# Two-head moxibustion robot

**Who and why**
- Public hospitals and community clinics buy it through regional tenders.
- Nurses now hold smouldering moxa over patients. The clinics want the warmth without smoke or flame, at two spots at once.

**What it is**
- A floor-standing robot with two electric moxa heads, each on a five-axis arm, and a remote control.
- Each head sends warm vapour and red light onto the skin.

**Use**
- Each head takes one pressed moxa cake, 38 mm across and 12 mm high, under 50 g.
- Couches are 600 mm wide and 600 to 650 mm high, with 150 mm free beneath. A lying body is up to 200 mm deep.
- At the couch's middle line, an outlet facing straight down must stand 30 to 50 mm above the skin.
- A nurse sets a head with one hand. It stays there, also in a power cut.
- The outlet is cleaned daily without tools.

**Limits**
- Base: 400 x 550 mm of floor at most.
- Mass: 25 kg at most, carried by two people.
- It must not tip on a 5 degree slope, wherever the arms are.
- Mains 100 to 240 V through an IEC 60320 C14 inlet; 120 W.
- Heating must stop without the controller's help if the machine tips, an outlet overheats or an outlet is opened.
- A cup of water spilled on the base must not reach live parts.
- IEC 60601-1 applies.
- The buyers' own technicians replace boards and power supply on site with hand tools.

**Volume and cost**
- 3,000 a year.
- Works cost: 350 US dollars at most, since tenders are decided largely on price.

**The maker**
- Builds electrical therapy appliances.
- Has no welding shop. Assemblers don't crimp or solder, so leads arrive finished and tested.

The designer's answer:

**Getting over the patient**

The couch sets the geometry. Its top is at 650 mm, the body adds 200 and the stand-off up to 50, so an outlet facing down must reach 900 mm above the floor at the couch's middle line. There are 150 mm free beneath the couch, so the base can slide under it while the arms rise beside its edge. That makes the base a low box, 130 high, with both arm roots near its rear edge. A tall column beside the couch would need its feet spread into the aisle, where people walk.

Castors are tempting, but the feet are only 25 high. A 50 mm castor in their place would lift the top to 155, and it would no longer pass. So the base stands on rubber feet and is carried by a finger recess under each end.

Each arm has a root swivel, shoulder, elbow, head tilt and head swivel. The shoulder is 440 above the floor, the upper arm is 375 long and the forearm 345. With the head pointing down, its outlet lies 222 below the tilt axis and 150 ahead of it. At the highest couch the upper arm may lean 8 degrees before it touches the edge, with the post 46 away; the forearm then leans about 24. The outlet stands at 440 + 371 + 314 + 4 - 222 = 907 mm, where the 4 comes from the elbow's offset axis.

**Ten axes without a motor**

Ten geared motors with brakes, even at 30 dollars each, would eat 300 of the 350 dollars. The heads are set once per treatment, so a nurse's hand can do the moving, and friction holds without power. The cost aim settles this.

A level arm loads its shoulder with 12 N m, the elbow with 6, the tilt with 1.5 and the swivel with 1. Each of these hinges clamps a ring of phenolic laminate between two aluminium faces with disc springs. At a friction of 0.3 the shoulder's ring, 31.75 in mean radius, holds 0.3 x 1250 N x 0.03175 m = 11.9 N m. The elbow holds 8.6, the tilt 4.4 and the swivel 4.6.

For the shoulder 11.9 isn't enough alone. I could clamp harder: one and a half times the load is 18 N m. But then an upright arm needs 18 / 0.375 = 48 N at the elbow to move. At 24.5 kg the machine rights itself sideways with 24.5 x 9.81 x 0.18 = 43 N m, so a push 815 above the floor lifts the feet at 53 N, but at only (43 - 12) / 0.815 = 38 with the other arm stretched to the same side. The nurse would then tip it before the arm moved. So a tension spring carries part of the weight. It pulls 150 N on a 27 mm crank when the arm is level, which gives 4 N m. The lining then sees 8 and holds 1.5 times that, and the arm moves at 11.9 / 0.375 = 32 N at the elbow. If the spring breaks, the lining is at its limit and the arm may creep, down onto the patient. So two springs of half the pull must share the work: with one broken, the lining sees 12 - 2 = 10 N m. New, it holds 11.9, but after 0.1 mm of wear a tenth less, 10.7, so this must be tested on a worn lining.

Each pivot pin is pressed into one half of its hinge, and a washer with a D-shaped hole turns with it, so that movement can't unscrew the nut. At shoulder, elbow and wrist, five disc springs in series give way far enough that 0.1 mm of wear costs only about a tenth of the clamping force. Cast lugs on the hubs are the end stops there; the swivel has a pin in an arc slot.

The root turns on a 25 mm steel spigot in two plastic bushes, whose middles are 34 apart. They take the arm's 12 N m as 12 / 0.034 = 350 N each. Three wave springs press the flanges and hold 4 N m. On a 5 degree floor a stretched arm tries to swing with 12 x sin 5 = 1 N m.

**Keeping it upright**

The worst case is both arms stretched level to one side. They tip with 24 N m, against the 43 that the whole weight gives on feet 180 from the middle. A base 328 wide would save on moulds for body and tray, but on its feet, 145 from the middle, a machine of 23 kg has only 33. So the base takes the full 400 mm. The rear feet stand 203 behind the middle, deep in the corners, where the weight gives 43 N m to the rear too. At 181 it would give 38, and with one arm stretched to the rear a push at the other's elbow would lift the feet at (38 - 12) / 0.815 = 32 N, just when the arm begins to move. Weight does the rest, but left full between the feet, the plate would weigh 0.064 x 0.26 x 0.012 x 7850 = 1.6 kg more and bring the machine to 26, so it is cut in at both sides. Plain steel is the cheap answer: a 12 mm plate of about 9.6 kg, and four blocks of 0.9 kg at the front. They lie forward because the posts stand 2 behind the rear feet, and steel over those feet steadies nothing to the rear. A window in the plate saves 1.8 kg for the people who carry it.

A bent 4 mm steel frame bolts to the plate and carries the two root sockets. Bends and bolts suit a maker who can't weld.

**Warming the cake**

The cake lies in a thin steel box on an aluminium tray, with a 48 W ceramic ring heater beneath. A 40 mm fan blows through twelve holes round the box. A ring of red lamps surrounds the outlet, and a clear nozzle lets their light through. I estimate 3 m3/h after all the screens. Through the nozzle's 36 mm throat that is 0.00083 / 0.00102 = 0.8 m/s, which should carry warm air downward against its own lift. That needs testing. Full heat would warm this air by 48 / (0.001 x 1005) = 48 K. In a 25 degree room that passes the 70 degree trip, so the controller throttles the heater once it is warm.

The cake, its box and a lid with a knob twist out as one cartridge. The nose ring twists off with nozzle, gauze and guard for cleaning. Its magnet closes a reed switch, without which the heater stays off.

A safety relay drops both heaters if the controller's pulses stop, an outlet passes 70 degrees or the base tips. The tip switch has a plunger on the floor, and 3 mm of rise opens it, before the base leans 2 degrees. Behind these, each heater has a 150 degree cut-out and a 172 degree fuse in series.

**A lead that nobody crimps**

Each head hangs on one finished eight-core lead, 3.6 thick. Its plug is 10 x 5, so its diagonal of 11.2 passes the post's 12 mm bore and the hollow swivel stud. At shoulder, elbow and wrist the lead winds loosely round an acetal sleeve, and it is gripped on both sides, so that it bends but never slides. Nothing shows outside to catch on bedding. The price is that changing a lead means opening the hinges.

**Making 3,000 a year**

Both halves of a shoulder are the same A380 die casting, and so are those of an elbow. One shoulder die thus makes 12,000 pieces a year. Friction rims, bores and recesses are machined, and the screw holes tapped. The arms between them are drawn 30 x 2 aluminium tube, sawn and drilled.

The base's body and tray are moulded ABS V0, with towers and ribs moulded in. The head shells are PC-ABS V0 and the nose ring, nearest the hot air, is PC V0. The top panel is laser-cut acrylic on magnets. Flat and drawn sheet parts in the heads are stamped. Power supply, filter, fans, heaters, springs, bushes and remote are bought.

Assembly starts with the supply on the ballast plate, in the tray. Feet, front ballast, frame and roots follow, then the body goes down over the posts. The arms are built outward along their leads, hinge by hinge, and each head is built up from its rear shell. Last come the plugs at the main board, the gasketed hatch and the top panel. For service the panel lifts off and the hatch opens; the supply's screws are reached through the tray.

**Check**

- Outlet height: met. At 650 with the deepest body, 50 mm of stand-off takes 900, and a shoulder 430 high would miss it by 3. Longer arms would cure that, but they load the shoulder and the thin sideways margin. Instead the posts carry the shoulder at 440, which lifts the outlet to 907 and leaves 7 for the arm's sag.
- Free height under the couch: met, 130 of 150. Floor area: met as drawn, 399.2 x 460.2 of 400 x 550; the width leaves 0.8 for moulding tolerance and paint, which the mould must be corrected to hold.
- Cake: met; the box is 40 across inside and 12 high under its lid, which springy ribs hold down. Five axes and two heads: met.
- Warmth without smoke or flame: to be tested. The 150 degree cut-out must open before a cake smokes, and skin 30 mm below an outlet must not burn with the air just under the 70 degree trip; otherwise these limits must be set lower.
- Mass: about 24.5 kg, when the parts are added up; the leads come on top, and only half a kilogram is left for them, so it is to be weighed.
- Tipping on 5 degrees: to be tested. About 43 - 24 = 19 N m is left on the level, 1 less to the left, where the front blocks lie, and the slope takes about 3 of it.
- One-handed setting: to be tested. With the other arm stretched level to the same side, 43 - 12 = 31 N m steadies the base, and a push at an upright arm's elbow lifts the feet at 31 / 0.815 = 38 N, or 37 to the left, after the arm has moved at 32. On feet 145 from the middle they would lift at 26, before it moved. So small a lead must be tested. Holding: friction needs no power; to be tested. It is missed when a single spring breaks, for 12 N m then load a lining that holds 11.9. How two springs fit on the crank, on the anchor and in their guard is to be worked out.
- Power: to be measured. Heaters, fans and lamps take 96 + 2.4 + 4.8 = 103 W; at 88 % efficiency that is 117 W from the mains, before the controller's share. Its 3.3 V rail can draw 3.3 W more, and (103 + 3.3) / 0.88 = 121 W passes the 120, so the controller must cap the heaters' joint power.
- Inlet and mains range: met by the bought inlet and a 90 to 264 V supply. The cord's NEMA 5-15P plug is for 125 V at most, so for 200 to 240 V mains the box must hold a cord with that country's plug instead, which isn't in the model yet.
- Heat stops and spills: to be tested. IEC 60601-1 asks for a fuse in each mains lead of an earthed device, which one in the live lead alone would miss, so a two-pole holder fuses both; the rest is to be tested. The power supply is specified without a medical rating, so its insulation and leakage must be shown to comply, or a medical type fitted. There is no stop button; the arms have no drives, and pulling the cord's connector cuts the mains.
- Tool-free cleaning: rinsing is to be tested; missed for tar that must be wiped off. The nose ring twists off and is rinsed through its guard, but the guard itself comes off only with a hex key. It must be held by catches that a hand can open, and must carry the nose ring's magnet, so that the heater stays off when the guard is left out. Service on site: to be tested. Boards are screwed and plugged, but the supply is 215 long, lies mostly under the fixed deck, and has to be drawn back and tilted out through an opening of 242 x 164 mm.
- Volume: met in the choice of moulds and dies for 3,000 a year.
- Works cost: not costed; parts, tooling and assembly hours must be added up against the 350 dollars before release. Hand-set arms, shared castings, plain steel ballast and bought electrics serve it.

**One spring where two are needed**

The model that follows still has the single springs and the screwed guard. Both hold up its release, and the missing cord holds up its sale where the mains are 200 to 240 V.

design.py (build123d, millimetres) builds the pieces and their assembly, and ends with product, the parts list, where each made piece names the folder of its shop programs. Its other words: bodies: what moves as one, the first standing still; joins: how the copies of a body hold; joints: a tree, each at 0 in the pose drawn; stops: copies that meet at the end of a range; springs: their two ends; cables: drawn only; order: each copy with the way it comes from, and how far; show: about six seconds of the product at work; beside: lies by the product; yearly: how many are made in a year; spec: the ratings, loads, sizes and flows of such a product; drives: what moves each axis; tools: tool points with their payload. Part 1 of 4:

FILE: design.py
"""Two-head moxibustion robot: a ballasted base with two five-axis friction arms, each carrying an electric moxa head."""

import math
from functools import cache
from types import SimpleNamespace

from build123d import *


# Base
BASE_W, BASE_D, BASE_R, BASE_H = 397, 458, 30, 130
PANEL_T = 4
DECK_Z = BASE_H - PANEL_T
UNDER_Z, SEAM_Z = 28, 41
WALL, BODY_DRAFT, LAP = 3, 0.75, 3
SEAM_GROW = (DECK_Z - SEAM_Z) * math.tan(math.radians(BODY_DRAFT))
FLOOR_Z = UNDER_Z + WALL
RIB_T, RIB_XS, RIB_YS = 1.8, (-110, -55, 0, 55, 110), (-125, -45, 45, 125)
TOWERS = [(s * x, y) for x, y in ((175, -192), (182, 0), (52, 208)) for s in (-1, 1)]
TOWER_Z, TOWER_D, TOWER_SEAT = 110, 16.5, 2.5
FEET = [(x, y) for x in (-180, 180) for y in (-160, 203)]
FOOT_D, FOOT_H, FOOT_SEAT, FOOT_HOLE = 30, 25, 7, 7.2  # the holes for the feet's screws leave room for the tray's shrinkage
HOLD_Y, HOLD_W, HOLD_D, HOLD_H = 211, 76, 20, 14  # a recess for the fingers under each end
TRAY_VENTS = [(s * 8 * k, -212) for s in (-1, 1) for k in range(6, 16)] + [(-8 * k, 207) for k in range(9, 15)]
INLET_X, INLET_Z, INLET_W, INLET_H, INLET_SINK = 76, 60, 31, 24, 1.5  # IEC 60320 C14
INLET_CUT_W, INLET_CUT_H = 27.5, 20
BALLAST_Z, BALLAST_T, BALLAST_HALF, BALLAST_WAIST, BALLAST_FRONT, BALLAST_REAR = 35, 12, 190, 158, -195, 213
PLATE_Z = BALLAST_Z + BALLAST_T
BLOCK_AT, BLOCK_W, BLOCK_D, BLOCK_HOLES = (-64, -180), 120, 80, [(-40, 0), (40, 0)]  # more layers in front, since the posts stand behind the rear feet
BLOCK_SCREWS = [(BLOCK_AT[0] + x, BLOCK_AT[1] + y) for x, y in BLOCK_HOLES]
BLOCK_LAYERS, NOTCH_HALF, NOTCH_Y = 4, 150, 160  # steel between the rear feet steadies nothing, and is cut away
TIP_AT, TIP_L, TIP_W, TIP_H, TIP_EAR, TIP_ROD, TIP_HOLE, TIP_TRAVEL = (-25, -18), 28, 14, 18, 19, 7, 10, 10  # the tip-over switch's plunger stands on the floor
TIP_SPARE = 3  # travel that the plunger has left, so that the feet carry the base when they give or the floor is uneven
TIP_SCREWS = [(TIP_AT[0] + s * TIP_EAR, TIP_AT[1]) for s in (-1, 1)]
SUPPLY_AT, SUPPLY_L, SUPPLY_W, SUPPLY_H, SUPPLY_PITCH = (60, -80), 215, 115, 30, 9.5
SUPPLY_HOLES = [(x, y) for x in (-75, 75) for y in (-25, 25)]
SUPPLY_SCREWS = [(SUPPLY_AT[0] - y, SUPPLY_AT[1] + x) for x, y in SUPPLY_HOLES]
FILTER_AT, FILTER_EAR, FUSE_AT, EARTH_AT = (72, 78), 28, (12, 140), (100, 135)
FILTER_SCREWS = [(FILTER_AT[0] + s * FILTER_EAR, FILTER_AT[1]) for s in (-1, 1)]
FUSE_EAR, FUSE_PITCH = -10, 11  # a pole for each mains lead
FUSE_SCREW = (FUSE_AT[0], FUSE_AT[1] + FUSE_EAR)
EARTH_LUGS, LUG_T = (100, 165, -90, 50), 0.75  # from the plate up: toward the inlet, the left post, the supply and the right post
BOARD_T = 1.6
MAIN_AT, MAIN_W, MAIN_D, MAIN_LIFT = (-68, 60), 100, 120, 20
MAIN_HOLES = [(x, y) for x in (-45, 45) for y in (-55, 55)]
MAIN_SCREWS = [(MAIN_AT[0] + x, MAIN_AT[1] + y) for x, y in MAIN_HOLES]
MAIN_POWER, MAIN_TIP, MAIN_PORTS = (44, -36), (20, -18), [(-22, 53), (22, 53)]
FRAME_T, FRAME_BEND, FRAME_HALF, FRAME_FLANGE = 4, 4, 155, 33
FRAME_LOW, FRAME_TOP, FRAME_FRONT, FRAME_HEEL, FRAME_TOE_Z = 68, 121, 30, 150, 68
FRAME_KNEE_Z, WING_STEP, FRAME_BOLT_D, FRAME_HOLE_D = 58, 18, 9, 6.6
FRAME_BOLTS = [(x, y) for x in (-134, 134) for y in (45, 135)]
HATCH_W, HATCH_D, HATCH_Y, HATCH_LEDGE, HATCH_PLAY = 272, 194, 73, 15, 0.5  # under the top panel; board, fuse and supply come out here
HATCH_HOLES = [(x * (HATCH_W / 2 - 6.5), y * (HATCH_D / 2 - 6.5)) for x in (-1, 0, 1) for y in (-1, 0, 1) if x or y]
HATCH_SCREWS = [(x, HATCH_Y + y) for x, y in HATCH_HOLES]
OPENING_R, GASKET_W, GASKET_T, GASKET_SEAT = 20, 4, 2, 1.45
INSERT_D, INSERT_L, SPRUE_AT, SPRUE_SPOT, SPRUE_SINK, ACCESS_D = 4, 6, (20, -35), 8, 0.5, 11
PANEL_MAGNETS = [(s * x, y) for x, y in ((130, -165), (25, 200)) for s in (-1, 1)]  # they hold the top panel with 10 N each
PANEL_MAGNET_D, PANEL_MAGNET_T, KEEPER_D, KEEPER_T, KEEPER_SINK = 10, 2, 14, 1, 1.1  # a steel disc under the panel drops into a recess over each
PRY_W, PRY_D, PRY_DEEP = 26, 6, 1.5  # a notch under the panel's rear edge, for a thumbnail

# Arm root
ROOT_X, ROOT_Y = 110, 205
SOCKET_Z, SOCKET_H, SOCKET_D, SOCKET_BORE = 72, 49, 38, 28
SOCKET_FOOT_W, SOCKET_FOOT_T, SOCKET_FACE = 64, 8, 21
SOCKET_HOLES = [(x, z) for x in (-25, 25) for z in (9, 40)]
FRAME_Y = ROOT_Y - SOCKET_FACE
STOP_PIN_D, STOP_PIN_L, STOP_PIN_END, STOP_SLOT = 8, 14, 19.3, 9
ROOT_BUSH_T, SHIM_T, CIRCLIP_T, GROOVE_D, GROOVE_W = 1.5, 1, 1.2, 23.9, 1.3  # DIN 988 shims, DIN 471 circlip
WAVES, WAVE_T, WAVE_H = 3, 0.5, 2.3  # nested wave springs: 550 N on the two bushes' flanges (friction 0.25) hold 4 N m
SHIM_Z = SOCKET_Z - ROOT_BUSH_T - SHIM_T
CIRCLIP_Z = SHIM_Z - WAVE_H - SHIM_T - CIRCLIP_T
POST_Z, POST_D, POST_SPIGOT, POST_BORE, POST_EARTH = 62.5, 30, 24.95, 12, (9.2, 0)
STUB_Z, STUB_D, STUB_TOP, STUB_SCREWS = 135, 25.8, 220, (196, 208)  # the post's upper end, in the riser
RISER_D, RISER_FOOT, RISER_CROWN, BAND_ZS, BAND_R, BAND_DEEP = 36, 1, 2.5, (232, 260), 1.5, 0.4
POST_SHOULDER_Z = SOCKET_Z + SOCKET_H + ROOT_BUSH_T
COLLAR_FLANGE, COLLAR_STEP, COLLAR_D, COLLAR_H, COLLAR_WALL, COLLAR_GAP = 49, 7, 44, 50, 2, 1
COLLAR_SEAT, COLLAR_HUB, COLLAR_PLAY = 35, 10, 0.06  # the collar is bonded on a turned seat of the riser, against its shoulder, and turns with it
STOOL_W, STOOL_WALL, PANEL_SLOT, DECK_HOLE = 51, 2.5, 52, 33  # the body rises through the top panel under each collar; the panel lifts past the collars
SPILL_LIP, SPILL_H = 2, 3.5  # round the deck's hole, inside the collar

# Arm
POST_H, UPPER_ARM, FOREARM = 310, 375, 345
WRIST_RISE, WRIST_SIDE = 78, 11  # J4 to the joint cap's face, along and beside J5
HEAD_RISE, HEAD_AHEAD = 72, 22  # the head's axis above the joint cap, and its rear end ahead of J5
POSES = [(11, -129, 172, -13, -7), (2.5, -129, 172, -12, 3.5)]  # J1 to J5 from upright and straight, left and right arm
SWING = 90  # J1 and J5, each way
TUBE_D, TUBE_WALL = 30, 2  # drawn tube, held to its bore within 0.1, as the riser is
TUBE_SCREWS = (6, 20)  # from a tube's end; they draw the spigot against the tube's wall, in the plane of the load
NECK, NECK_D, BRIDGE_Z, SPIGOT_D, SPIGOT_L, SPIGOT_BORE = 3, 25, 2.4, 25.7, 28, 20.5  # the harness's head plug passes the bore and the window over the rim
WINDOW_SIDE, HORN_R, HORN_T, GRIP_L = 6.5, 9.5, 2.4, 4  # the window's flat side runs out into a round horn, over which the harness bends
LINING_T, HALF_T, HUB_FACE, SEAT_Z, ROOF_Z, LUG_TIP = 1, 16, 3, 9, 13, -2.5  # from a hinge's middle plane
RIM_Z = LINING_T / 2
CAST_DRAFT, STOCK = 2, 0.4
CAST_SLOPE, CORE_SLOPE = math.tan(math.radians(CAST_DRAFT)), math.tan(math.radians(1.5))
KEY_T, BUSH_T, PRESS, SPRINGS = 1.5, 1, 0.05, 5
SLEEVE_T, SLEEVE_L = 1, 22
CATCH_LAND, CATCH_W, CATCH_DEEP, CAP_BEAD = 3, 1.5, 0.5, 0.35  # the groove that a cap snaps into
CATCH_Z = HALF_T - CATCH_LAND - CATCH_W
SPRING_Z = SEAT_Z + BUSH_T + KEY_T


def hinge(**sizes):
    h = SimpleNamespace(**sizes)
    h.neck = h.barrel + NECK
    h.wall = h.barrel - h.rim
    h.boss = h.bore / 2 + 1.8  # carries the pin and the bush up to the middle, so that a stop shears the pin and doesn't bend it
    h.stack_z = SPRING_Z + SPRINGS * sum(h.spring[1:])
    h.nut_z = h.stack_z + h.washer[2]
    h.tip = math.ceil(h.nut_z + h.nut[2] + 0.5)
    h.thread_z = math.floor(h.stack_z - 2)  # the thread runs on under the springs, and no shoulder stops the nut
    h.journal = h.pin - 0.02  # f7, as composite bushes take
    h.flat = round(0.41 * h.pin, 1)  # at the thread's root
    return h


# Five disc springs in series are pressed 0.9 to 1.4, so 0.1 of wear costs about a tenth.
# Radii of barrel, hub and spring recess; bush: length, flange; spring: outside, thickness, cone as loaded; washer: outside, bore, thickness; nut: flats, hexagon, height
SHOULDER = hinge(barrel=34, rim=4.5, hub=15, sleeve=34, recess=12, pin=10, pitch=1.5, bore=12, crank=0, low=-130, high=95, cap=18,
                 bush=(9, 18), spring=(20, 1.1, 0.18), washer=(20, 10.5, 2), nut=(16, 8.4, 11.4))
ELBOW = hinge(barrel=29, rim=4.5, hub=12.8, sleeve=29, recess=10, pin=8, pitch=1.25, bore=10, crank=14, low=0, high=174, cap=14,
              bush=(9.5, 15), spring=(16, 0.9, 0.07), washer=(16, 8.4, 1.6), nut=(13, 6.8, 9.2))
WRIST = hinge(barrel=29, rim=4.5, hub=12.8, sleeve=29, recess=10, pin=6, pitch=1, bore=8, crank=0, low=-90, high=90, cap=14,
              bush=(8, 12), spring=(12.5, 0.7, 0.12), washer=(12, 6.4, 1.6), nut=(10, 5.2, 7))
SHOULDER_Z = BASE_H + POST_H
RISER_TOP = SHOULDER_Z - SHOULDER.neck
CRANK_R, CRANK_Z, CRANK_BOSS, CRANK_THREAD, ANCHOR_DROP = 27, 26, 11, 8, 230  # the balance spring hangs between a pin behind the shoulder's axis and one low on the post
ANCHOR_D, ANCHOR_TAP, ANCHOR_SEAT, ANCHOR_SPOT, ANCHOR_HOLE = 8, 6, 12, 9, 10  # the anchor stands on a spot face of the steel post, clear of the riser
ANCHOR_L, CRANK_L, SHOULDER_THREAD = 20, 6, 5.5
BALANCE_PLANE, BALANCE_D, BALANCE_WIRE, BALANCE_COILS, BALANCE_HOOK = 29, 14, 2.2, 70, 10  # 91 N upright, 150 N level, 184 N parked
CASE_Z, CASE_T, CASE_LIP, CASE_HOLE, CASE_SCREWS = 18.5, 2.5, 1.5, 34, (85, 195)  # case and cover shut the spring in; from the shoulder's middle plane, and down from its axis
COVER_Z, COVER_T, COVER_R, COVER_END = 41.5, 2, 39, 18
COVER_SCREWS = [(CRANK_R, 0), (-ANCHOR_DROP, -11.5), (-ANCHOR_DROP, 11.5)]  # up from the shoulder's axis, and across
ANCHOR_Z = SHOULDER_Z - ANCHOR_DROP
UPPER_TUBE = UPPER_ARM - SHOULDER.neck - ELBOW.neck
FORE_TUBE = FOREARM - ELBOW.neck - WRIST.neck

# Head swivel; z from the joint cap's face, -y toward the head's nose
CAP_D, CAP_H, CAP_WALL, CAP_SCREW_Y, CAP_SINK = 70, 7, 2, 29.5, 6.4
CAP_RIM, CAP_DISH = 3.5, 0.5  # the face lies sunk inside a rim
NOSE_END_Y, NOSE_END_R = -78, 28
CARRIER_Z, CARRIER_WALL, CARRIER_HUB_Z = -20, 2.5, -15.5
STUD_SEAT, STUD_D, STUD_BORE, STUD_FLAT, STUD_END = 18, 16, 12.5, 7.35, -42
SWIVEL_Z = CARRIER_Z - LINING_T
SWIVEL_D, SWIVEL_FLANGE, SWIVEL_T, SWIVEL_RECESS = 68, 3, 11, 42
SWIVEL_PILOT, PILOT_END = 62.4, 61.95  # tapered like the cup's mouth
SWIVEL_SEAT_Z = SWIVEL_Z - SWIVEL_T + 3
SWIVEL_SCREW_Z, SWIVEL_SCREWS = -28.3, (90, 210, 330)
TRACK_R, TRACK_W, TRACK_DEEP = 20, 6, 4  # the arc in which the carrier's stop pin swings
TRACK_PIN_D, TRACK_PIN_L, TRACK_PIN_Z = 5, 14, SWIVEL_Z - TRACK_DEEP + 0.5
TRACK_END = SWING - 2 * math.degrees(math.asin((TRACK_W - TRACK_PIN_D) / 4 / TRACK_R))
SWIVEL_SPRING = (31.5, 0.8, 0.65)
CUP_MOUTH, CUP_FLOOR, CUP_WALL, CUP_WINDOW_Z, CUP_WINDOW_D, CUP_GRIP_L = WRIST_RISE + SWIVEL_Z - SWIVEL_FLANGE, 32, 3, 8.5, 12, 3

# Head; z from its rear end to its nose, +y away from the carrier
HEAD_D, HEAD_L, HEAD_WALL, HEAD_DRAFT = 115, 200, 2.5, 0.55
HEAD_SEAM, NOSE_SEAM, REAR_ROUND, NOSE_ROUND = 80, 176, 12, 18
HEAD_SLOPE = math.tan(math.radians(HEAD_DRAFT))
PINHOLE_Z, PINHOLE_D = 16, 2.5
VENT_Z, VENT_L, VENT_W, VENT_SINK, VENT_SLOT, VENT_PITCH = 57, 25, 42, 0.6, 2, 4.2
WINDOW_Z, WINDOW_W, WINDOW_L, SADDLE_GROW = 46.5, 37, 52, 3.5
MOUNTS = [(-11.5, 28), (11.5, 28), (0, 64)]  # x and z of the carrier's three posts
CABLE_Z, PORT_W, PORT_D, GROMMET_HOLE, LAMP_GROMMET, LAMP_SLIT = 46, 12.4, 7.4, 14, 6, 3
PLUG_W, PLUG_T, PLUG_L, PLUG_IN = 10, 5, 8, 5.5  # the harness's head plug, slim enough to be threaded through the arm
COLUMN_R, COLUMN_ANGLES = 47, (90, 210, 330)
BOSS_Z, BRACKET_T, BRACKET_Y, BRACKET_W, BRACKET_TAB_Y = 14.5, 1.5, -49, 38, -32
REAR_COLUMN, FRONT_COLUMN, LAMP_SPACER, SHELL_SPACER, HUB_LIFT = 60, 75, 8, 10, 6.5
BULKHEAD_Z, BULKHEAD_T, BULKHEAD_R = BOSS_Z + BRACKET_T + REAR_COLUMN, 1.5, 53.9
SEAL_WEB, SEAL_LEG, SEAL_T = 1.3, 1.7, 0.8  # the shells squeeze the web by a fifth
TAB_SCREWS, WIRE_HOLE = [(-12, -38), (12, -38)], (30, 14)
FAN_S, FAN_T, FAN_BORE, FAN_HUB = 40, 10, 37.4, 21
FAN_HOLES = [(x, y) for x in (-16, 16) for y in (-16, 16)]
HUB_W, HUB_D, HUB_HOLES = 54, 21, [(-22.5, 0), (22.5, 0)]  # in front of the bulkhead, where its plugs are open until the front shell goes on
HUB_PORTS = {"harness": (-5, 4.5), "heater": (12.5, 4.5), "sensor": (-13, -5), "lamp": (-3, -5), "fan": (8, -5)}
HUB_PLACE, HUB_Z = Rot(0, 0, 60) * Pos(0, 35.5), BULKHEAD_Z + BULKHEAD_T + HUB_LIFT
HUB_SCREWS = [tuple((HUB_PLACE * Pos(p)).position)[:2] for p in HUB_HOLES]
FLANGE_Z, FLANGE_R = BULKHEAD_Z + BULKHEAD_T + FRONT_COLUMN, 53.3
CHAMBER_T, CHAMBER_R, CHAMBER_DEPTH, CHAMBER_ROUND = 0.6, 36, 28, 3
CHAMBER_Z = FLANGE_Z - CHAMBER_DEPTH
AIR_R, AIR_D, AIR_ANGLES = 28.5, 6.5, range(15, 360, 30)
PAD_T, PAD_R, PAD_SQUEEZE, HEATER_T, HEATER_R, CUTOUT_HOLE = 4, 21, 1, 1.5, 20, 15.4
TRAY_Z, TRAY_T, TRAY_R = CHAMBER_Z + CHAMBER_T + PAD_T - PAD_SQUEEZE + HEATER_T, 2, 35.2
PEG_R, PEG_D, PEG_SHANK, PEG_HEAD = 23.6, 5, 3.8, 1.3
PEG_NECK, PEG_GAP, PEG_CONE, PEG_SEAT = 3.2, 1.1, 1.3, 3.9  # a neck for the retainer's slot, and under the head a cone that draws it down into its seat
CAKE_Z = TRAY_Z + TRAY_T
BOX_T, BOX_R, BOX_H, LID_H, BOX_ROUND = 0.4, 20.4, 12.4, 4.5, 1.6
LID_Z, DOME_H, DOME_TOP, DOME_R = CAKE_Z + BOX_H + BOX_T, 2.6, 3.5, 16.5
BOX_HOLES, BOX_HOLE_D, BOX_HOLE_Z = range(0, 360, 45), 3, 5
LID_HOLES = [(r * math.cos(math.tau * k / n), r * math.sin(math.tau * k / n)) for r, n in ((7, 6), (14, 12)) for k in range(n)]
RETAINER_T, RETAINER_R, RETAINER_TWIST = 0.5, 30, 18
RETAINER_SET = 0.35  # the posts' cones spring its ribs so far, with 8 N; drawn flat
RETAINER_Z = LID_Z + DOME_H
FINGER_ANGLES, FINGER_W, FINGER_ROOT, FINGER_R = (30, 150, 270), 5, 25.7, 2
FINGER_BENDS = ((72, 9.7), (45, 1.2))  # each angle and the straight after it: the knee presses 0.2 on the box, with 3 N, and the tip leads it in
RIB_EDGE = ((5.5, 4.3), (11.5, 16))  # of a window in the retainer, beside a rib
KNOB_STEM, KNOB_NECK, KNOB_H, KNOB_W, KNOB_T = 9, 11, 25, 30, 3
KNOB_ARM, KNOB_ARM_W, KNOB_FOOT, LUG_L, LUG_W, LUG_DEEP = 15, 9.5, 2, 4, 1.5, 1.5  # three arms lie on the retainer's ribs, with a lug on each side
GUIDE_T, GUIDE_THROAT, GUIDE_H, LAMP_WIRE_R, LAMP_WIRE_ANGLE = 0.8, 31, 7.5, 46.8, 150
LAMP_Z = FLANGE_Z + CHAMBER_T + GUIDE_T + LAMP_SPACER
LAMP_R, LAMP_BORE = 52.5, 31.5
FEELER_R, FEELER_ANGLE, FEELER_D, FEELER_L = 33.8, 165, 2.2, 9  # the outlet thermistor hangs through the guide into the chamber's mouth, over an air hole
SHELL_FLANGE_Z, MOUTH_R, OUTLET_R = LAMP_Z + BOARD_T + SHELL_SPACER, 39.5, 40.5
LOCK_R, LOCK_ANGLES, LOCK_TWIST, LOCK_D, LOCK_BUMP = 46, (35, 145, 270), 14, 4, 0.75  # uneven, so that the ring goes on one way only
MAGNET_ANGLE, MAGNET_D, MAGNET_L, REED_ANGLE = 62, 5, 5, 69  # the ring's magnet closes a reed switch on the lamp board
GUARD_T, GUARD_R, GUARD_HOLE, GUARD_PITCH, RING_BOSS_Z = 0.6, 50.5, 5, 6.6, NOSE_SEAM + 1
GUARD_BLIND = 24  # no hole lies over the nozzle's throat
GUARD_HOLES = [(x, y) for j in range(-7, 8) for i in range(-7, 8)
               if GUARD_BLIND < math.hypot(x := GUARD_PITCH * (i + j % 2 / 2), y := GUARD_PITCH * j * math.sqrt(3) / 2) < OUTLET_R - GUARD_HOLE / 2]
NOZZLE_T, NOZZLE_RIM, NOZZLE_END, THROAT_D, THROAT_Z = 1.3, 41.8, 197, 36, 183  # 3 m3/h leave the throat at 0.8 m/s, and carry 200 mm downward
SCREEN_T, SCREEN_SKIRT = 0.3, 4

# What lies beside the robot
REMOTE_AT, REMOTE_W, REMOTE_L, REMOTE_T, REMOTE_PAD_Y, REMOTE_SEAM_Y = (295, -148), 34, 116, 10, 20, -28
PLUG_AT, PLUG_TURN, CONNECTOR_AT, CONNECTOR_TURN, CORD_D = (503, -2), -134, (445, -245), -160, 7
CORD_HANK = [(445, 45, 12), (420, 38, 12), (402, 8, 12), (400, -33, 19), (403, -71, 19), (405, -104, 12), (422, -124, 4), (442, -105, 4),
             (433, -76, 12), (414, -44, 27), (408, -7, 20), (413, 20, 20), (437, 35, 12), (458, 17, 4), (446, -15, 4), (427, -48, 4),
             (418, -86, 4), (409, -110, 4), (387, -119, 4), (373, -94, 4), (391, -59, 4), (413, -34, 11), (436, -8, 11), (443, 15, 4),
             (422, 25, 4), (407, -3, 4), (399, -43, 12), (397, -87, 12), (403, -125, 12), (413, -156, 8)]

# Harness
HARNESS_D, HARNESS_BEND, HARNESS_SIDE = 3.6, 11, 5
LOOP_RAMP = 100  # the degrees in which a hinge's loop leaves its horn
SLACK_R, SLACK_TURNS, SLACK_RAMP = 9.5, 3, 40  # the loose coil in each tube, and the length in which it leaves a grip
CLIP_LIFT, CLIP_T, CLIP_REACH, DROP_Y = 50, 1.2, 10.5, 160
CLIPS = [Pos((port + drop) / 2) * Rot(0, 0, Vector(0, 1).get_signed_angle(drop - port, Vector(0, 0, 1)))
         for port, drop in [(Vector(MAIN_AT) + Vector(p), Vector(s * ROOT_X, DROP_Y)) for p, s in zip(MAIN_PORTS, (-1, 1))]]  # midway from plug to drop
CLIP_SCREWS = [tuple((clip * Pos(CLIP_REACH, 0)).position)[:2] for clip in CLIPS]

LOW = (Align.CENTER, Align.CENTER, Align.MIN)
HIGH = (Align.CENTER, Align.CENTER, Align.MAX)


def polar(r, angle):
    return r * math.cos(math.radians(angle)), r * math.sin(math.radians(angle))


def rounded(corners):
    """The corners (x, y, radius if round) of a closed outline, each as its entry, the middle of its arc (or None) and its exit."""
    out = []
    for before, here, after in zip([corners[-1], *corners], corners, [*corners[1:], corners[0]]):
        p = Vector(here[:2])
        if len(here) == 2:
            out.append((p, None, p))
            continue
        a, b = (Vector(before[:2]) - p).normalized(), (Vector(after[:2]) - p).normalized()
        half = math.acos(a.dot(b)) / 2
        reach = here[2] / math.tan(half)
        out.append((p + a * reach, p + (a + b).normalized() * (here[2] / math.sin(half) - here[2]), p + b * reach))
    return out


def outline(corners):
    """The face inside those corners."""
    spots = rounded(corners)
    with BuildSketch() as face:
        with BuildLine():
            for (entry, middle, leave), (onward, _, _) in zip(spots, [*spots[1:], spots[0]]):
                if middle is not None:
                    ThreePointArc(entry, middle, leave)
                if (onward - leave).length > 1e-5:
                    Line(leave, onward)
        make_face()
    flat = face.sketch.face()
    return flat if flat.normal_at().Z > 0 else -flat


def section(corners):
    """A half section (radius, z), to revolve about z."""
    return Plane.XZ * outline(corners)


def turned(corners):
    with BuildPart() as piece:
        revolve(section(corners), Axis.Z)
    return piece.part


def ring(outside, inside, high):
    return turned([(inside / 2, 0), (outside / 2, 0), (outside / 2, high), (inside / 2, high)])


def plate(corners, holes, thick):
    """A flat piece: its outline (corners, or a diameter) less round holes (x, y, d) and windows (corners)."""
    with BuildPart() as piece:
        with BuildSketch():
            add(outline(corners)) if isinstance(corners, list) else Circle(corners / 2)
            for hole in holes:
                if isinstance(hole, list):
                    add(outline(hole), mode=Mode.SUBTRACT)
            for d in {hole[2] for hole in holes if isinstance(hole, tuple)}:
                with Locations(*[hole[:2] for hole in holes if isinstance(hole, tuple) and hole[2] == d]):
                    Circle(d / 2, mode=Mode.SUBTRACT)
        extrude(amount=thick)
    return piece.part


def arc(r, start, end):
    """Corners of an arc about the origin, from one angle to the other."""
    step = (end - start) / 4
    return [polar(r, start), *[(*polar(r / math.cos(math.radians(step / 2)), start + step * (k + 0.5)), r) for k in range(4)], polar(r, end)]


def open_circle(d, mouth):
    """Corners of a circle that is open toward +x, by that angle each way."""
    return arc(d / 2, mouth, 360 - mouth)


def oblong(wide, deep, r, y=0):
    return [(sx * wide / 2, y + sy * deep / 2, r) for sx, sy in ((-1, -1), (1, -1), (1, 1), (-1, 1))]


def swung(corners, angle):
    """Corners turned about the origin."""
    c, s = polar(1, angle)
    return [(p[0] * c - p[1] * s, p[0] * s + p[1] * c, *p[2:]) for p in corners]


COLUMNS = [polar(COLUMN_R, a) for a in COLUMN_ANGLES]
PEGS = [polar(PEG_R, a) for a in COLUMN_ANGLES]
LOCKS = [polar(LOCK_R, a) for a in LOCK_ANGLES]
LAMP_WIRE, FEELER, MAGNET = polar(LAMP_WIRE_R, LAMP_WIRE_ANGLE), polar(FEELER_R, FEELER_ANGLE), polar(LOCK_R, MAGNET_ANGLE)
AIR_HOLES = [(*polar(AIR_R, a), AIR_D) for a in AIR_ANGLES]
INLET = Pos(INLET_X, BASE_D / 2 + (DECK_Z - INLET_Z) * math.tan(math.radians(BODY_DRAFT)), INLET_Z) * Rot(BODY_DRAFT - 90, 0, 0) * Pos(0, 0, -INLET_SINK)


# ---------------------------------------------------------------- base

def base_plan(z, inset=0.0):
    """The base's outline at the seam, drawn in by inset and laid at height z."""
    grow = SEAM_GROW - inset
    with BuildSketch(Plane.XY.offset(z)) as plan:
        RectangleRounded(BASE_W + 2 * grow, BASE_D + 2 * grow, BASE_R + grow)
    return plan.sketch


def holds(grow):
    """The two recesses for the fingers, grown all round."""
    with BuildPart() as both:
        with BuildSketch(Plane.XY.offset(UNDER_Z)):
            with Locations((0, -HOLD_Y), (0, HOLD_Y)):
                RectangleRounded(HOLD_W + 2 * grow, HOLD_D + 2 * grow, 6 + grow)
        extrude(amount=HOLD_H + grow, taper=2)
    return both.part


def make_bottom_tray():
    pad = FOOT_D / 2 + 1
    with BuildPart() as tray:
        extrude(base_plan(SEAM_Z), amount=UNDER_Z - SEAM_Z, taper=1)
        fillet(tray.edges().group_by(Axis.Z)[0], 2)
        extrude(base_plan(SEAM_Z, WALL / 2 + 0.15), amount=LAP)  # lip inside the body's rim
        extrude(base_plan(SEAM_Z + LAP, WALL), amount=FLOOR_Z - SEAM_Z - LAP, taper=0.6, mode=Mode.SUBTRACT)
        for at, size in [((x, 0), (RIB_T, 380)) for x in RIB_XS] + [((0, y), (360, RIB_T)) for y in RIB_YS]:  # the ballast lies on these
            with BuildSketch(Plane.XY.offset(FLOOR_Z)):
                with Locations(at):
                    Rectangle(*size)
            extrude(amount=BALLAST_Z - FLOOR_Z, taper=1)
        with Locations(*[(x, y, FOOT_H) for x, y in FEET]):  # foot pads, each with a boss up to the ballast
            Cone(pad, pad + 0.5, FLOOR_Z - FOOT_H, align=LOW)
        with Locations(*[(x, y, UNDER_Z) for x, y in FEET]):
            Cone(pad - WALL, pad - WALL + 0.3, BALLAST_Z - UNDER_Z, align=LOW, mode=Mode.SUBTRACT)
            Cone(6.2, 6, BALLAST_Z - UNDER_Z, align=LOW)
        with Locations(*[(x, y, FOOT_H) for x, y in FEET]):
            Cone(FOOT_HOLE / 2 + 0.2, FOOT_HOLE / 2, BALLAST_Z - FOOT_H, align=LOW, mode=Mode.SUBTRACT)
        with Locations(*[(x, y, UNDER_Z) for x, y in TOWERS]):  # screw towers
            Cone(TOWER_D / 2, TOWER_D / 2 - 1.5, TOWER_Z - UNDER_Z, align=LOW)
            Cone(TOWER_D / 2 - 2.3, TOWER_D / 2 - 3.75, TOWER_Z - TOWER_SEAT - UNDER_Z, align=LOW, mode=Mode.SUBTRACT)
            Cylinder(1.95, TOWER_Z, align=LOW, mode=Mode.SUBTRACT)
        with BuildSketch(Plane.XY.offset(UNDER_Z)):
            with Locations(*TRAY_VENTS):
                SlotOverall(18, 3, rotation=90)
            with Locations(*SUPPLY_SCREWS):  # the supply's screws come out through these
                Circle(ACCESS_D / 2)
            with Locations(TIP_AT):
                Circle(TIP_HOLE / 2)
        extrude(amount=WALL, mode=Mode.SUBTRACT)
        add(holds(WALL))
        add(holds(0), mode=Mode.SUBTRACT)
    return tray.part


def inlet_opening():
    """The recess for the inlet's flange, and the cut-out behind it."""
    with BuildPart() as opening:
        with BuildSketch(Plane(INLET)):
            RectangleRounded(INLET_W + 0.8, INLET_H + 0.8, 2)
        extrude(amount=40, dir=(0, 1, 0))
        with BuildSketch(Plane(INLET)):
            RectangleRounded(INLET_CUT_W, INLET_CUT_H, 2)
        extrude(amount=WALL - INLET_SINK + 0.2, dir=(0, -1, 0))
    return opening.part


def hatch_plan(z, grow, corner):
    with BuildSketch(Plane.XY.offset(z)) as plan:
        with Locations((0, HATCH_Y)):
            RectangleRounded(HATCH_W + 2 * grow, HATCH_D + 2 * grow, corner)
    return plan.sketch


def round_opening(z, grow):
    """The opening under the hatch, grown all round."""
    return hatch_plan(z, grow - HATCH_LEDGE, OPENING_R + grow)


def stools(low, high, inset, wall):
    """What fills the top panel's two slots, drawn in by inset, and by wall from the body's outside."""
    half = STOOL_W / 2 - inset
    with BuildPart() as both:
        for s in (-1, 1):
            extrude(Pos(s * ROOT_X, ROOT_Y, low) * outline([(half, STOOL_W), (-half, STOOL_W), (-half, -half, half), (half, -half, half)]), amount=high - low, taper=1)
        extrude(base_plan(SEAM_Z, wall), amount=BASE_H - SEAM_Z, taper=BODY_DRAFT, mode=Mode.INTERSECT)
    return both.part


def body_moulding():
    ceiling = DECK_Z - WALL
    ledge = ceiling - WALL
    with BuildPart() as body:
        extrude(base_plan(SEAM_Z), amount=DECK_Z - SEAM_Z, taper=BODY_DRAFT)
        extrude(base_plan(SEAM_Z, WALL), amount=ceiling - SEAM_Z, taper=BODY_DRAFT, mode=Mode.SUBTRACT)
        extrude(base_plan(SEAM_Z, WALL / 2), amount=LAP + 0.3, taper=1, mode=Mode.SUBTRACT)  # rebate for the tray's lip
        for at, size in [((x, -20), (RIB_T, 380)) for x in RIB_XS] + [((0, y), (356, RIB_T)) for y in RIB_YS]:
            with BuildSketch(Plane.XY.offset(ceiling)):
                with Locations(at):
                    Rectangle(*size)
            extrude(amount=-9, taper=1)
        with Locations(*[(x, y, TOWER_Z) for x, y in TOWERS]):  # screw bosses
            Cone(3.6, 3.85, ceiling - TOWER_Z, align=LOW)
            Cone(1.45, 1.3, ceiling - TOWER_Z, align=LOW, mode=Mode.SUBTRACT)
        extrude(hatch_plan(ceiling, HATCH_PLAY + WALL, 9.5), amount=-WALL, taper=2)  # ledge, recess and opening for the hatch
        extrude(hatch_plan(ceiling, HATCH_PLAY, 6.5), amount=WALL, taper=-2, mode=Mode.SUBTRACT)
        extrude(round_opening(ceiling, 0), amount=-10, taper=-2, mode=Mode.SUBTRACT)
        extrude(round_opening(ceiling, GASKET_W + 1.5), amount=-GASKET_SEAT, taper=2, mode=Mode.SUBTRACT)  # rebate for the gasket
        with Locations(*[(x, y, ledge) for x, y in HATCH_SCREWS]):
            Cone(3.9, 4.1, INSERT_L - WALL + 2, align=HIGH)
        with Locations(*[(x, y, ceiling) for x, y in HATCH_SCREWS]):
            Cylinder(INSERT_D / 2, INSERT_L, align=HIGH, mode=Mode.SUBTRACT)
        add(stools(DECK_Z, BASE_H, 0, 0))
        add(stools(ceiling, BASE_H - WALL, STOOL_WALL, WALL), mode=Mode.SUBTRACT)
        with Locations(*[(s * ROOT_X, ROOT_Y, BASE_H) for s in (-1, 1)]):
            Cone(DECK_HOLE / 2 + SPILL_LIP, DECK_HOLE / 2 + SPILL_LIP - 0.2, SPILL_H, align=LOW)
        with Locations(*[(s * ROOT_X, ROOT_Y, BASE_H - WALL) for s in (-1, 1)]):
            Cone(DECK_HOLE / 2 + 0.2, DECK_HOLE / 2, WALL + SPILL_H, align=LOW, mode=Mode.SUBTRACT)
        with Locations(*[(x, y, ceiling) for x, y in PANEL_MAGNETS]):  # pockets for the magnets
            Cone(KEEPER_D / 2, KEEPER_D / 2 + 0.1, 2, align=HIGH)
        with Locations(*[(x, y, DECK_Z) for x, y in PANEL_MAGNETS]):
            Cone(KEEPER_D / 2 + 0.5, KEEPER_D / 2 + 0.6, KEEPER_SINK, align=HIGH, mode=Mode.SUBTRACT)
            Cone(PANEL_MAGNET_D / 2 + 0.03, PANEL_MAGNET_D / 2 + 0.1, KEEPER_SINK + PANEL_MAGNET_T, align=HIGH, mode=Mode.SUBTRACT)
        with BuildSketch(Plane.XY.offset(DECK_Z)):
            with Locations((0, BASE_D / 2)):
                SlotOverall(PRY_W, 2 * PRY_D)
        extrude(amount=-PRY_DEEP, taper=3, mode=Mode.SUBTRACT)
        add(inlet_opening(), mode=Mode.SUBTRACT)
    return body.part


def make_base_body():
    with BuildPart() as body:
        add(body_moulding())
        with Locations((*SPRUE_AT, DECK_Z)):  # the sprue is spot-faced off under the top panel, and the deck stays shut
            Cylinder(SPRUE_SPOT / 2, SPRUE_SINK, align=HIGH, mode=Mode.SUBTRACT)
    return body.part


def make_hatch():
    with BuildPart() as hatch:
        with BuildSketch():
            RectangleRounded(HATCH_W, HATCH_D, 6)
        extrude(amount=WALL, taper=2)
        for size, spots in (((RIB_T, HATCH_D - 3 * HATCH_LEDGE), [(x, 0) for x in RIB_XS[1:-1]]), ((HATCH_W - 3 * HATCH_LEDGE, RIB_T), [(0, 0)])):
            with BuildSketch():
                with Locations(*spots):
                    Rectangle(*size)
            extrude(amount=-9, taper=1)
        with Locations(*[(x, y, WALL) for x, y in HATCH_HOLES]):
            CounterSinkHole(1.7, 3.4, depth=WALL + 0.1, counter_sink_angle=90)
    return hatch.part


SLOT_OUT, SLOT_IN, SLOT_END = ROOT_X + PANEL_SLOT / 2, ROOT_X - PANEL_SLOT / 2, ROOT_Y - PANEL_SLOT / 2
PANEL_SIDE = [(BASE_W / 2, -BASE_D / 2, BASE_R), (BASE_W / 2, BASE_D / 2, BASE_R),
              (SLOT_OUT, BASE_D / 2), (SLOT_OUT, SLOT_END, PANEL_SLOT / 2), (SLOT_IN, SLOT_END, PANEL_SLOT / 2), (SLOT_IN, BASE_D / 2)]
PANEL_OUTLINE = PANEL_SIDE + [(-x, *rest) for x, *rest in reversed(PANEL_SIDE)]


def make_top_panel():  # it lifts off its magnets and comes away forward, on two slots
    return plate(PANEL_OUTLINE, [], PANEL_T)


BALLAST_SIDE = [(161, BALLAST_FRONT, 6), (161, -178, 6), (BALLAST_HALF, -178, 6), (BALLAST_HALF, -135, 6), (BALLAST_WAIST, -135, 6), (BALLAST_WAIST, 125, 6),
                (BALLAST_HALF, 125, 6), (BALLAST_HALF, BALLAST_REAR, 6), (NOTCH_HALF, BALLAST_REAR, 6), (NOTCH_HALF, NOTCH_Y, 6)]  # clear of the towers, and waisted between the feet to save weight
BALLAST_OUTLINE = BALLAST_SIDE + [(-x, y, r) for x, y, r in reversed(BALLAST_SIDE)]
BALLAST_TAPS = [(*p, d) for d, spots in ((8, FRAME_BOLTS), (6, FEET + BLOCK_SCREWS), (4, [EARTH_AT]), (3, [*MAIN_SCREWS, *FILTER_SCREWS, FUSE_SCREW, *CLIP_SCREWS, *TIP_SCREWS])) for p in spots]
BALLAST_HOLES = [(*p, 4.5) for p in SUPPLY_SCREWS] + [(*TIP_AT, TIP_HOLE)]
BALLAST_WINDOW = [(x, y, 6) for x, y in ((-105, -55), (-53, -55), (-53, 13), (36, 13), (36, 107), (-31, 107), (-31, 132), (-105, 132))]  # under the main board, between the tapped holes


def make_ballast_plate():
    return plate(BALLAST_OUTLINE, [*BALLAST_TAPS, *BALLAST_HOLES, BALLAST_WINDOW], BALLAST_T)


BLOCK_BLANK = (oblong(BLOCK_W, BLOCK_D, 6), [(*p, 6.6) for p in BLOCK_HOLES])


def make_front_ballast():
    return plate(*BLOCK_BLANK, BALLAST_T)


FRAME_ROUND = FRAME_BEND + FRAME_T
WING_OUTLINE = [(FRAME_FRONT, PLATE_Z + FRAME_ROUND), (FRAME_HEEL, PLATE_Z + FRAME_ROUND), (FRAME_HEEL, FRAME_KNEE_Z), (FRAME_HEEL + WING_STEP, FRAME_LOW),
                (FRAME_Y - FRAME_ROUND, FRAME_LOW), (FRAME_Y - FRAME_ROUND, FRAME_TOP), (FRAME_HEEL, FRAME_TOP), (FRAME_FRONT, FRAME_TOE_Z)]  # y, z
FRAME_HOLES = [(s * ROOT_X + x, SOCKET_Z + z) for s in (-1, 1) for x, z in SOCKET_HOLES]


def make_frame():  # a web for the two sockets, with two wings that stand on the ballast
    inside = FRAME_HALF - FRAME_T
    with BuildPart() as frame:
        extrude(Plane.YZ.offset(inside) * outline(WING_OUTLINE), amount=FRAME_T, dir=(1, 0, 0))
        web = [(0, FRAME_Y - FRAME_T), (inside, FRAME_Y - FRAME_T, FRAME_BEND), (inside, FRAME_Y - FRAME_ROUND), (FRAME_HALF, FRAME_Y - FRAME_ROUND),
               (FRAME_HALF, FRAME_Y, FRAME_ROUND), (0, FRAME_Y)]
        extrude(Plane.XY.offset(FRAME_LOW) * outline(web), amount=FRAME_TOP - FRAME_LOW)
        flange = [(FRAME_HALF - FRAME_FLANGE, PLATE_Z), (FRAME_HALF, PLATE_Z, FRAME_ROUND), (FRAME_HALF, PLATE_Z + FRAME_ROUND), (inside, PLATE_Z + FRAME_ROUND),
                  (inside, PLATE_Z + FRAME_T, FRAME_BEND), (FRAME_HALF - FRAME_FLANGE, PLATE_Z + FRAME_T)]
        extrude(Plane.XZ.offset(-FRAME_FRONT) * outline(flange), amount=FRAME_HEEL - FRAME_FRONT, dir=(0, 1, 0))
        mirror(about=Plane.YZ)
        with Locations(*[(x, y, PLATE_Z) for x, y in FRAME_BOLTS]):
            Cylinder(FRAME_BOLT_D / 2, FRAME_T, align=LOW, mode=Mode.SUBTRACT)
        with Locations(*[Location((x, FRAME_Y, z), (90, 0, 0)) for x, z in FRAME_HOLES]):
            Cylinder(FRAME_HOLE_D / 2, FRAME_T, align=LOW, mode=Mode.SUBTRACT)
    return frame.part


def board_outline(wide, deep):
    return oblong(wide, deep, 3)


def make_main_board():
    return plate(board_outline(MAIN_W, MAIN_D), [(*p, 3.2) for p in MAIN_HOLES], BOARD_T)


# ---------------------------------------------------------------- arm root

SOCKET_SIDE = [(SOCKET_FOOT_W / 2, -SOCKET_FACE, 1), (SOCKET_FOOT_W / 2, SOCKET_FOOT_T - SOCKET_FACE, 1),
               (SOCKET_D / 2, SOCKET_FOOT_T - SOCKET_FACE, 1.5), (SOCKET_D / 2, SOCKET_D / 2, SOCKET_D / 2)]
SOCKET_OUTLINE = SOCKET_SIDE + [(-x, y, r) for x, y, r in reversed(SOCKET_SIDE)]


def make_root_socket():
    with BuildPart() as socket:
        extrude(outline(SOCKET_OUTLINE), amount=SOCKET_H)
        revolve(section([(0, 0), (SOCKET_BORE / 2 + 0.4, 0), (SOCKET_BORE / 2, 0.4), (SOCKET_BORE / 2, SOCKET_H - 0.4), (SOCKET_BORE / 2 + 0.4, SOCKET_H), (0, SOCKET_H)]),
                Axis.Z, mode=Mode.SUBTRACT)
        with Locations((0, -STOP_PIN_D / 2, SOCKET_H / 2)):  # the stop pin swings in this slot
            Box(SOCKET_FOOT_W, SOCKET_D, STOP_SLOT, align=(Align.CENTER, Align.MIN, Align.CENTER), mode=Mode.SUBTRACT)
        with Locations(*[Location((x, -SOCKET_FACE, z), (-90, 0, 0)) for x, z in SOCKET_HOLES]):
            Cylinder(3, SOCKET_FOOT_T, align=LOW, mode=Mode.SUBTRACT)  # M6
    return socket.part


STOP_PIN_Z = SOCKET_Z + SOCKET_H / 2
RISER_BORE = TUBE_D - 2 * TUBE_WALL
RISER_SCREWS = (*STUB_SCREWS, *[RISER_TOP - z for z in TUBE_SCREWS])


def make_post():
    spigot, outside, stub, bore, groove = POST_SPIGOT / 2, POST_D / 2, STUB_D / 2, POST_BORE / 2, CIRCLIP_Z + CIRCLIP_T - GROOVE_W
    with BuildPart() as post:
        revolve(section([(bore, POST_Z), (spigot - 0.4, POST_Z), (spigot, POST_Z + 0.4), (spigot, groove), (GROOVE_D / 2, groove),
                         (GROOVE_D / 2, groove + GROOVE_W), (spigot, groove + GROOVE_W), (spigot, POST_SHOULDER_Z), (outside, POST_SHOULDER_Z),
                         (outside, STUB_Z), (stub, STUB_Z), (stub, STUB_TOP - 1), (stub - 1, STUB_TOP), (bore + 1, STUB_TOP), (bore, STUB_TOP - 1)]), Axis.Z)
        with Locations(Location((0, 0, STOP_PIN_Z), (-90, 0, 0))):
            Cylinder(STOP_PIN_D / 2, outside, align=LOW, mode=Mode.SUBTRACT)
        with Locations(*[Location((0, 0, z), (-90, 0, 0)) for z in STUB_SCREWS]):
            Cylinder(2, outside, align=LOW, mode=Mode.SUBTRACT)  # M4
        with Locations(Location((-ANCHOR_SEAT, 0, ANCHOR_Z), (0, -90, 0))):
            Cylinder(ANCHOR_SPOT / 2, outside, align=LOW, mode=Mode.SUBTRACT)
            Cylinder(ANCHOR_TAP / 2, ANCHOR_SEAT, align=HIGH, mode=Mode.SUBTRACT)  # M6
        with Locations((*POST_EARTH, POST_Z)):  # M3 for the earth lead
            Cylinder(1.5, 6.5, align=LOW, mode=Mode.SUBTRACT)
            Cylinder(1.25, 8.5, align=LOW, mode=Mode.SUBTRACT)
    return post.part

def make_riser():
    outside, bore, seat, shoulder = RISER_D / 2, RISER_BORE / 2, COLLAR_SEAT / 2, BASE_H + COLLAR_H
    with BuildPart() as riser:
        revolve(section([(bore + 0.5, STUB_Z), (seat - RISER_FOOT, STUB_Z), (seat, STUB_Z + RISER_FOOT), (seat, shoulder), (outside, shoulder), (outside, RISER_TOP - RISER_CROWN),
                         (outside - RISER_CROWN, RISER_TOP), (bore + 0.5, RISER_TOP), (bore, RISER_TOP - 0.5), (bore, STUB_Z + 0.5)]), Axis.Z)
        with Locations(*[(0, 0, z) for z in BAND_ZS]):  # grooves part what shows into bands
            Torus(outside + BAND_R - BAND_DEEP, BAND_R, mode=Mode.SUBTRACT)
        with Locations(*[Location((0, 0, z), (-90, 0, 0)) for z in RISER_SCREWS]):
            Cylinder(2.25, RISER_D, align=LOW, mode=Mode.SUBTRACT)
        with Locations(Location((0, 0, ANCHOR_Z), (0, -90, 0))):
            Cylinder(ANCHOR_HOLE / 2, RISER_D, align=LOW, mode=Mode.SUBTRACT)
        with Locations(*[Location((0, 0, SHOULDER_Z - drop), (0, -90, 0)) for drop in CASE_SCREWS]):
            Cylinder(1.5, RISER_D, align=LOW, mode=Mode.SUBTRACT)  # M3
    return riser.part


def make_root_collar():
    flange, sleeve, w, top, bore, hub = COLLAR_FLANGE / 2, COLLAR_D / 2, COLLAR_WALL, COLLAR_D / 2 - 0.6, (COLLAR_SEAT + COLLAR_PLAY) / 2, COLLAR_H - COLLAR_HUB
    return turned([(flange, COLLAR_GAP), (flange - 0.2, COLLAR_STEP, 1.5), (sleeve, COLLAR_STEP, 0.5), (top, COLLAR_H, 1.5), (bore, COLLAR_H), (bore + 0.1, hub),
                   (top - w + 0.1, hub, 0.5), (sleeve - w + 0.1, COLLAR_STEP - w, 0.5), (flange - w - 0.1, COLLAR_STEP - w, 0.5), (flange - w, COLLAR_GAP)])


# ---------------------------------------------------------------- spring guard; x up from the shoulder's axis, z outward from its middle plane

CASE_TOP, COVER_ROOF = CASE_Z + CASE_T, COVER_Z - COVER_T


def guard_plan(z, inset=0.0):
    """Round the shoulder's crank, and tapering to the anchor."""
    big, small = COVER_R - inset, COVER_END - inset
    lean = math.degrees(math.acos((small - big) / ANCHOR_DROP))
    a, b = Vector(polar(big, lean)), Vector(polar(small, lean)) - Vector(ANCHOR_DROP, 0)
    with BuildSketch(Plane.XY.offset(z)) as plan:
        with BuildLine():
            ThreePointArc((a.X, -a.Y), (big, 0), a)
            Line(a, b)
            ThreePointArc(b, (-ANCHOR_DROP - small, 0), (b.X, -b.Y))
            Line((b.X, -b.Y), (a.X, -a.Y))
        make_face()
    return plan.sketch


def make_spring_case():  # the guard's floor, screwed to the riser
    with BuildPart() as case:
        extrude(guard_plan(CASE_TOP), amount=-CASE_T, taper=2)
        extrude(guard_plan(CASE_TOP, COVER_T + 0.2), amount=CASE_LIP, taper=2)  # the lip centres the cover
        extrude(guard_plan(CASE_TOP + CASE_LIP, COVER_T + 1.5), amount=-CASE_LIP, taper=2, mode=Mode.SUBTRACT)
        with BuildSketch(Plane.XY.offset(CASE_Z)):  # the crank swings in this window
            Circle(CASE_HOLE)
            with Locations((CASE_HOLE, 0)):
                SlotCenterToCenter(2 * (CASE_HOLE - CRANK_R), 13, mode=Mode.SUBTRACT)
            with Locations((-ANCHOR_DROP, 0)):
                Circle(ANCHOR_HOLE / 2)
        extrude(amount=CASE_T, mode=Mode.SUBTRACT)
        with BuildSketch(Plane.XY.offset(CASE_Z)):  # two saddles sit on the riser
            with Locations(*[(-drop, 0) for drop in CASE_SCREWS]):
                RectangleRounded(12, 14, 1)
        extrude(amount=-2.5, taper=2)
        Cylinder(RISER_D / 2, 2 * ANCHOR_DROP, rotation=(0, 90, 0), mode=Mode.SUBTRACT)
        with Locations(*[(-drop, 0, CASE_TOP) for drop in CASE_SCREWS]):
            CounterSinkHole(1.7, 3.4, depth=2 * CASE_T, counter_sink_angle=90)
        with Locations(*[(x, y, CASE_TOP) for x, y in COVER_SCREWS]):
            Cone(3.3, 3, COVER_ROOF - CASE_TOP, align=LOW)
        with Locations(*[(x, y, COVER_ROOF) for x, y in COVER_SCREWS]):
            Cone(1.05, 1.15, 10, align=HIGH, mode=Mode.SUBTRACT)
        with Locations(*[(x, y, CASE_Z) for x, y in COVER_SCREWS]):
            Cone(1.9, 1.7, 9, align=LOW, mode=Mode.SUBTRACT)
    return case.part


def make_spring_cover():
    with BuildPart() as cover:
        extrude(guard_plan(CASE_TOP), amount=COVER_Z - CASE_TOP, taper=1.5)
        fillet(cover.edges().group_by(Axis.Z)[-1], 3)
        extrude(guard_plan(CASE_TOP, COVER_T), amount=COVER_ROOF - CASE_TOP, taper=1.5, mode=Mode.SUBTRACT)
        fillet(cover.edges().filter_by_position(Axis.Z, COVER_ROOF - 0.01, COVER_ROOF + 0.01), 1)
        with Locations(*[(x, y, COVER_ROOF) for x, y in COVER_SCREWS]):
            Cylinder(1.6, COVER_T, align=LOW, mode=Mode.SUBTRACT)
    return cover.part


# ---------------------------------------------------------------- hinges; z along the pivot from the middle plane, x along the link

def barrel_section(h, widest):
    """As cast: boss, hub, cable channel and friction rim, with stock in the bore, the recess and on the rim."""
    rim, face = h.wall, RIM_Z - STOCK
    belly = h.barrel + (widest - RIM_Z) * CAST_SLOPE
    return [(h.bore / 2 - 0.9, RIM_Z), (h.bore / 2 - 0.6, SEAT_Z + STOCK), (h.recess - 0.7, SEAT_Z + STOCK), (h.recess - 0.3, HALF_T),
            (belly - (HALF_T - widest) * CAST_SLOPE, HALF_T, 3), (belly, widest), (belly - (widest - face) * CAST_SLOPE, face), (rim, face),
            (rim - 0.6, ROOF_Z, 1.5), (h.hub + 0.5, ROOF_Z, 1.5), (h.hub, HUB_FACE), (h.boss + 0.1, HUB_FACE), (h.boss, RIM_Z)]


def stop_lug(h):
    """Meets its twin in the other half at both ends of the range."""
    first, last = h.high / 2 + 90, h.low / 2 + 270
    half = math.radians(last - first) / 2
    apex = -HUB_FACE * CAST_SLOPE / math.sin(half)
    with BuildPart() as lug:
        with BuildSketch(Plane.XY.offset(HUB_FACE)):
            Circle(h.hub - 0.4)
            Circle(h.bore / 2 + 1, mode=Mode.SUBTRACT)
            reach = Vector(2 * h.hub * math.cos(half), 2 * h.hub * math.sin(half))
            wedge = [(apex, 0), (apex + reach.X, -reach.Y), (3 * h.hub, 0), (apex + reach.X, reach.Y)]
            add(outline(swung(wedge, (first + last) / 2)), mode=Mode.INTERSECT)
        extrude(amount=LUG_TIP - HUB_FACE, taper=CAST_DRAFT)
        with Locations((0, 0, RIM_Z)):  # room for the other half's boss
            Cone(h.boss + 0.6, h.boss + 0.45, 4, align=HIGH, mode=Mode.SUBTRACT)
    return lug.part


def swing_room(h):
    """What the other half's barrel needs to turn."""
    with BuildPart() as room:
        with Locations((0, 0, RIM_Z)):
            Cone(h.barrel + 0.7 + 30 * CAST_SLOPE, h.barrel + 0.7, 30, align=HIGH)
        if h.crank:  # blunts the edge where the offset neck runs out
            extrude(Plane.XZ * outline([(-1, RIM_Z), (h.crank + 2, RIM_Z), (h.crank + 2 + 30 * CAST_SLOPE, RIM_Z - 30), (-1, RIM_Z - 30)]), amount=2 * h.barrel, both=True)
    return room.part


def horn_centre(h, side):
    """Beside a window whose side lies so far off the link's middle."""
    return Vector(math.sqrt(h.wall**2 - side**2), side + HORN_R - 0.2)


def horn(h, side, level):
    """A curved rib that runs from the window's side into the channel, at the level of the harness, whose next turn passes under it."""
    centre = horn_centre(h, side)
    inward = 180 + math.degrees(math.atan2(centre.Y, centre.X))
    with BuildPart() as rib:
        with BuildSketch(Plane.XY.offset(level - 2)):
            with Locations(centre):
                SlotArc(Edge.make_circle(HORN_R - HORN_T / 2, start_angle=inward - 20, end_angle=285), HORN_T)
        extrude(amount=ROOF_Z + 3 - level, dir=(0, 0, 1), taper=-CAST_DRAFT)
        Cylinder(h.wall + 1, 2 * HALF_T, mode=Mode.INTERSECT)
    return rib.part


def neck_core(h, extra=0):
    """The cable's way along the neck, and over the friction rim, which stays whole, into the channel. Its flat leaves metal for the tube's screws."""
    side, end = h.crank + WINDOW_SIDE, h.neck + SPIGOT_L
    mouth = horn_centre(h, side).X
    start, seat = mouth - 3, end - GRIP_L - 0.5
    with BuildPart() as core:
        with Locations(Location((start, h.crank, 0), (0, 90, 0))):
            Cone(SPIGOT_BORE / 2 - (end - start) * CORE_SLOPE, SPIGOT_BORE / 2 + extra * CORE_SLOPE, end - start + extra, align=LOW)
        bridge = [(0, BRIDGE_Z + h.neck * CORE_SLOPE), (h.neck, BRIDGE_Z), (h.neck + 0.4, -SPIGOT_BORE / 2), (0, -SPIGOT_BORE / 2)]
        extrude(Plane.XZ.offset(-h.crank) * outline(bridge), amount=SPIGOT_BORE, both=True, mode=Mode.SUBTRACT)
        flat = [(0, side - mouth * CORE_SLOPE), (seat, side + (seat - mouth) * CORE_SLOPE), (seat + 0.4, side + SPIGOT_BORE / 2), (0, side + SPIGOT_BORE / 2)]
        extrude(outline(flat), amount=SPIGOT_BORE, both=True, mode=Mode.SUBTRACT)
        if h.crank:
            Cylinder(h.hub + 1.5, SPIGOT_BORE, mode=Mode.SUBTRACT)
    return core.part


def knuckle_casting(h):
    end = h.neck + SPIGOT_L
    with BuildPart() as casting:
        neck = [(0, 0), (0, NECK_D / 2), (h.neck - 6.5, NECK_D / 2), (h.neck - 1.5, TUBE_D / 2), (h.neck, TUBE_D / 2), (h.neck + 0.08, SPIGOT_D / 2),
                (end - 1, SPIGOT_D / 2), (end - 0.1, SPIGOT_D / 2 - 0.9), (end, 0)]  # waisted, so that the arm folds tight
        revolve(Pos(0, h.crank, 0) * outline(neck), Axis((0, h.crank, 0), (1, 0, 0)))
        add(swing_room(h), mode=Mode.SUBTRACT)
        Cylinder(h.barrel - 3.6, 2 * TUBE_D, mode=Mode.SUBTRACT)
        revolve(section(barrel_section(h, RIM_Z)), Axis.Z)
        add(stop_lug(h))
        add(horn(h, h.crank + WINDOW_SIDE, HARNESS_SIDE))
        if h is SHOULDER:
            with Locations((-CRANK_R, 0, ROOF_Z + 0.5)):  # boss for the balance spring's pin
                Cone(CRANK_BOSS / 2 + 0.4, CRANK_BOSS / 2, CRANK_Z - ROOF_Z - 0.5, align=LOW)
            with Locations((-CRANK_R, 0, CRANK_Z)):
                Cone(1.7, 2.25, CRANK_THREAD + 2, align=HIGH, mode=Mode.SUBTRACT)
        add(neck_core(h, 1), mode=Mode.SUBTRACT)
    return casting.part


def barrel_cuts(h):
    """Machined after casting: the rim's face, the pivot bore, the spring recess and its groove for the cap."""
    with BuildPart() as cuts:
        revolve(section([(h.wall - 1, RIM_Z), (h.barrel + 0.5, RIM_Z), (h.barrel + 0.5, RIM_Z - 1), (h.wall - 1, RIM_Z - 1)]), Axis.Z)
        revolve(section([(0, 0), (h.bore / 2, 0), (h.bore / 2, SEAT_Z - 0.4), (h.bore / 2 + 0.4, SEAT_Z), (h.recess, SEAT_Z), (h.recess, HALF_T), (0, HALF_T)]), Axis.Z)
        with Locations((0, 0, CATCH_Z)):
            Cylinder(h.recess + CATCH_DEEP, CATCH_W, align=LOW)
    return cuts.part


def make_knuckle(h):
    with BuildPart() as knuckle:
        add(knuckle_casting(h))
        add(barrel_cuts(h), mode=Mode.SUBTRACT)
        with Locations(*[Location((h.neck + x, h.crank, 0), (-90, 0, 0)) for x in TUBE_SCREWS]):
            Cylinder(2, TUBE_D / 2, align=LOW, mode=Mode.SUBTRACT)  # M4
        if h is SHOULDER:
            with Locations((-CRANK_R, 0, CRANK_Z)):
                Cylinder(ANCHOR_TAP / 2, CRANK_THREAD + 1.5, align=HIGH, mode=Mode.SUBTRACT)  # M6
                Cylinder(ANCHOR_TAP / 2 - 0.5, CRANK_THREAD + 3, align=HIGH, mode=Mode.SUBTRACT)
    return knuckle.part


def make_shoulder_knuckle():
    return make_knuckle(SHOULDER)


def make_elbow_knuckle():
    return make_knuckle(ELBOW)


def make_wrist_knuckle():
    return make_knuckle(WRIST)


CUP_AXIS = Axis((0, 0, WRIST_SIDE), (1, 0, 0))
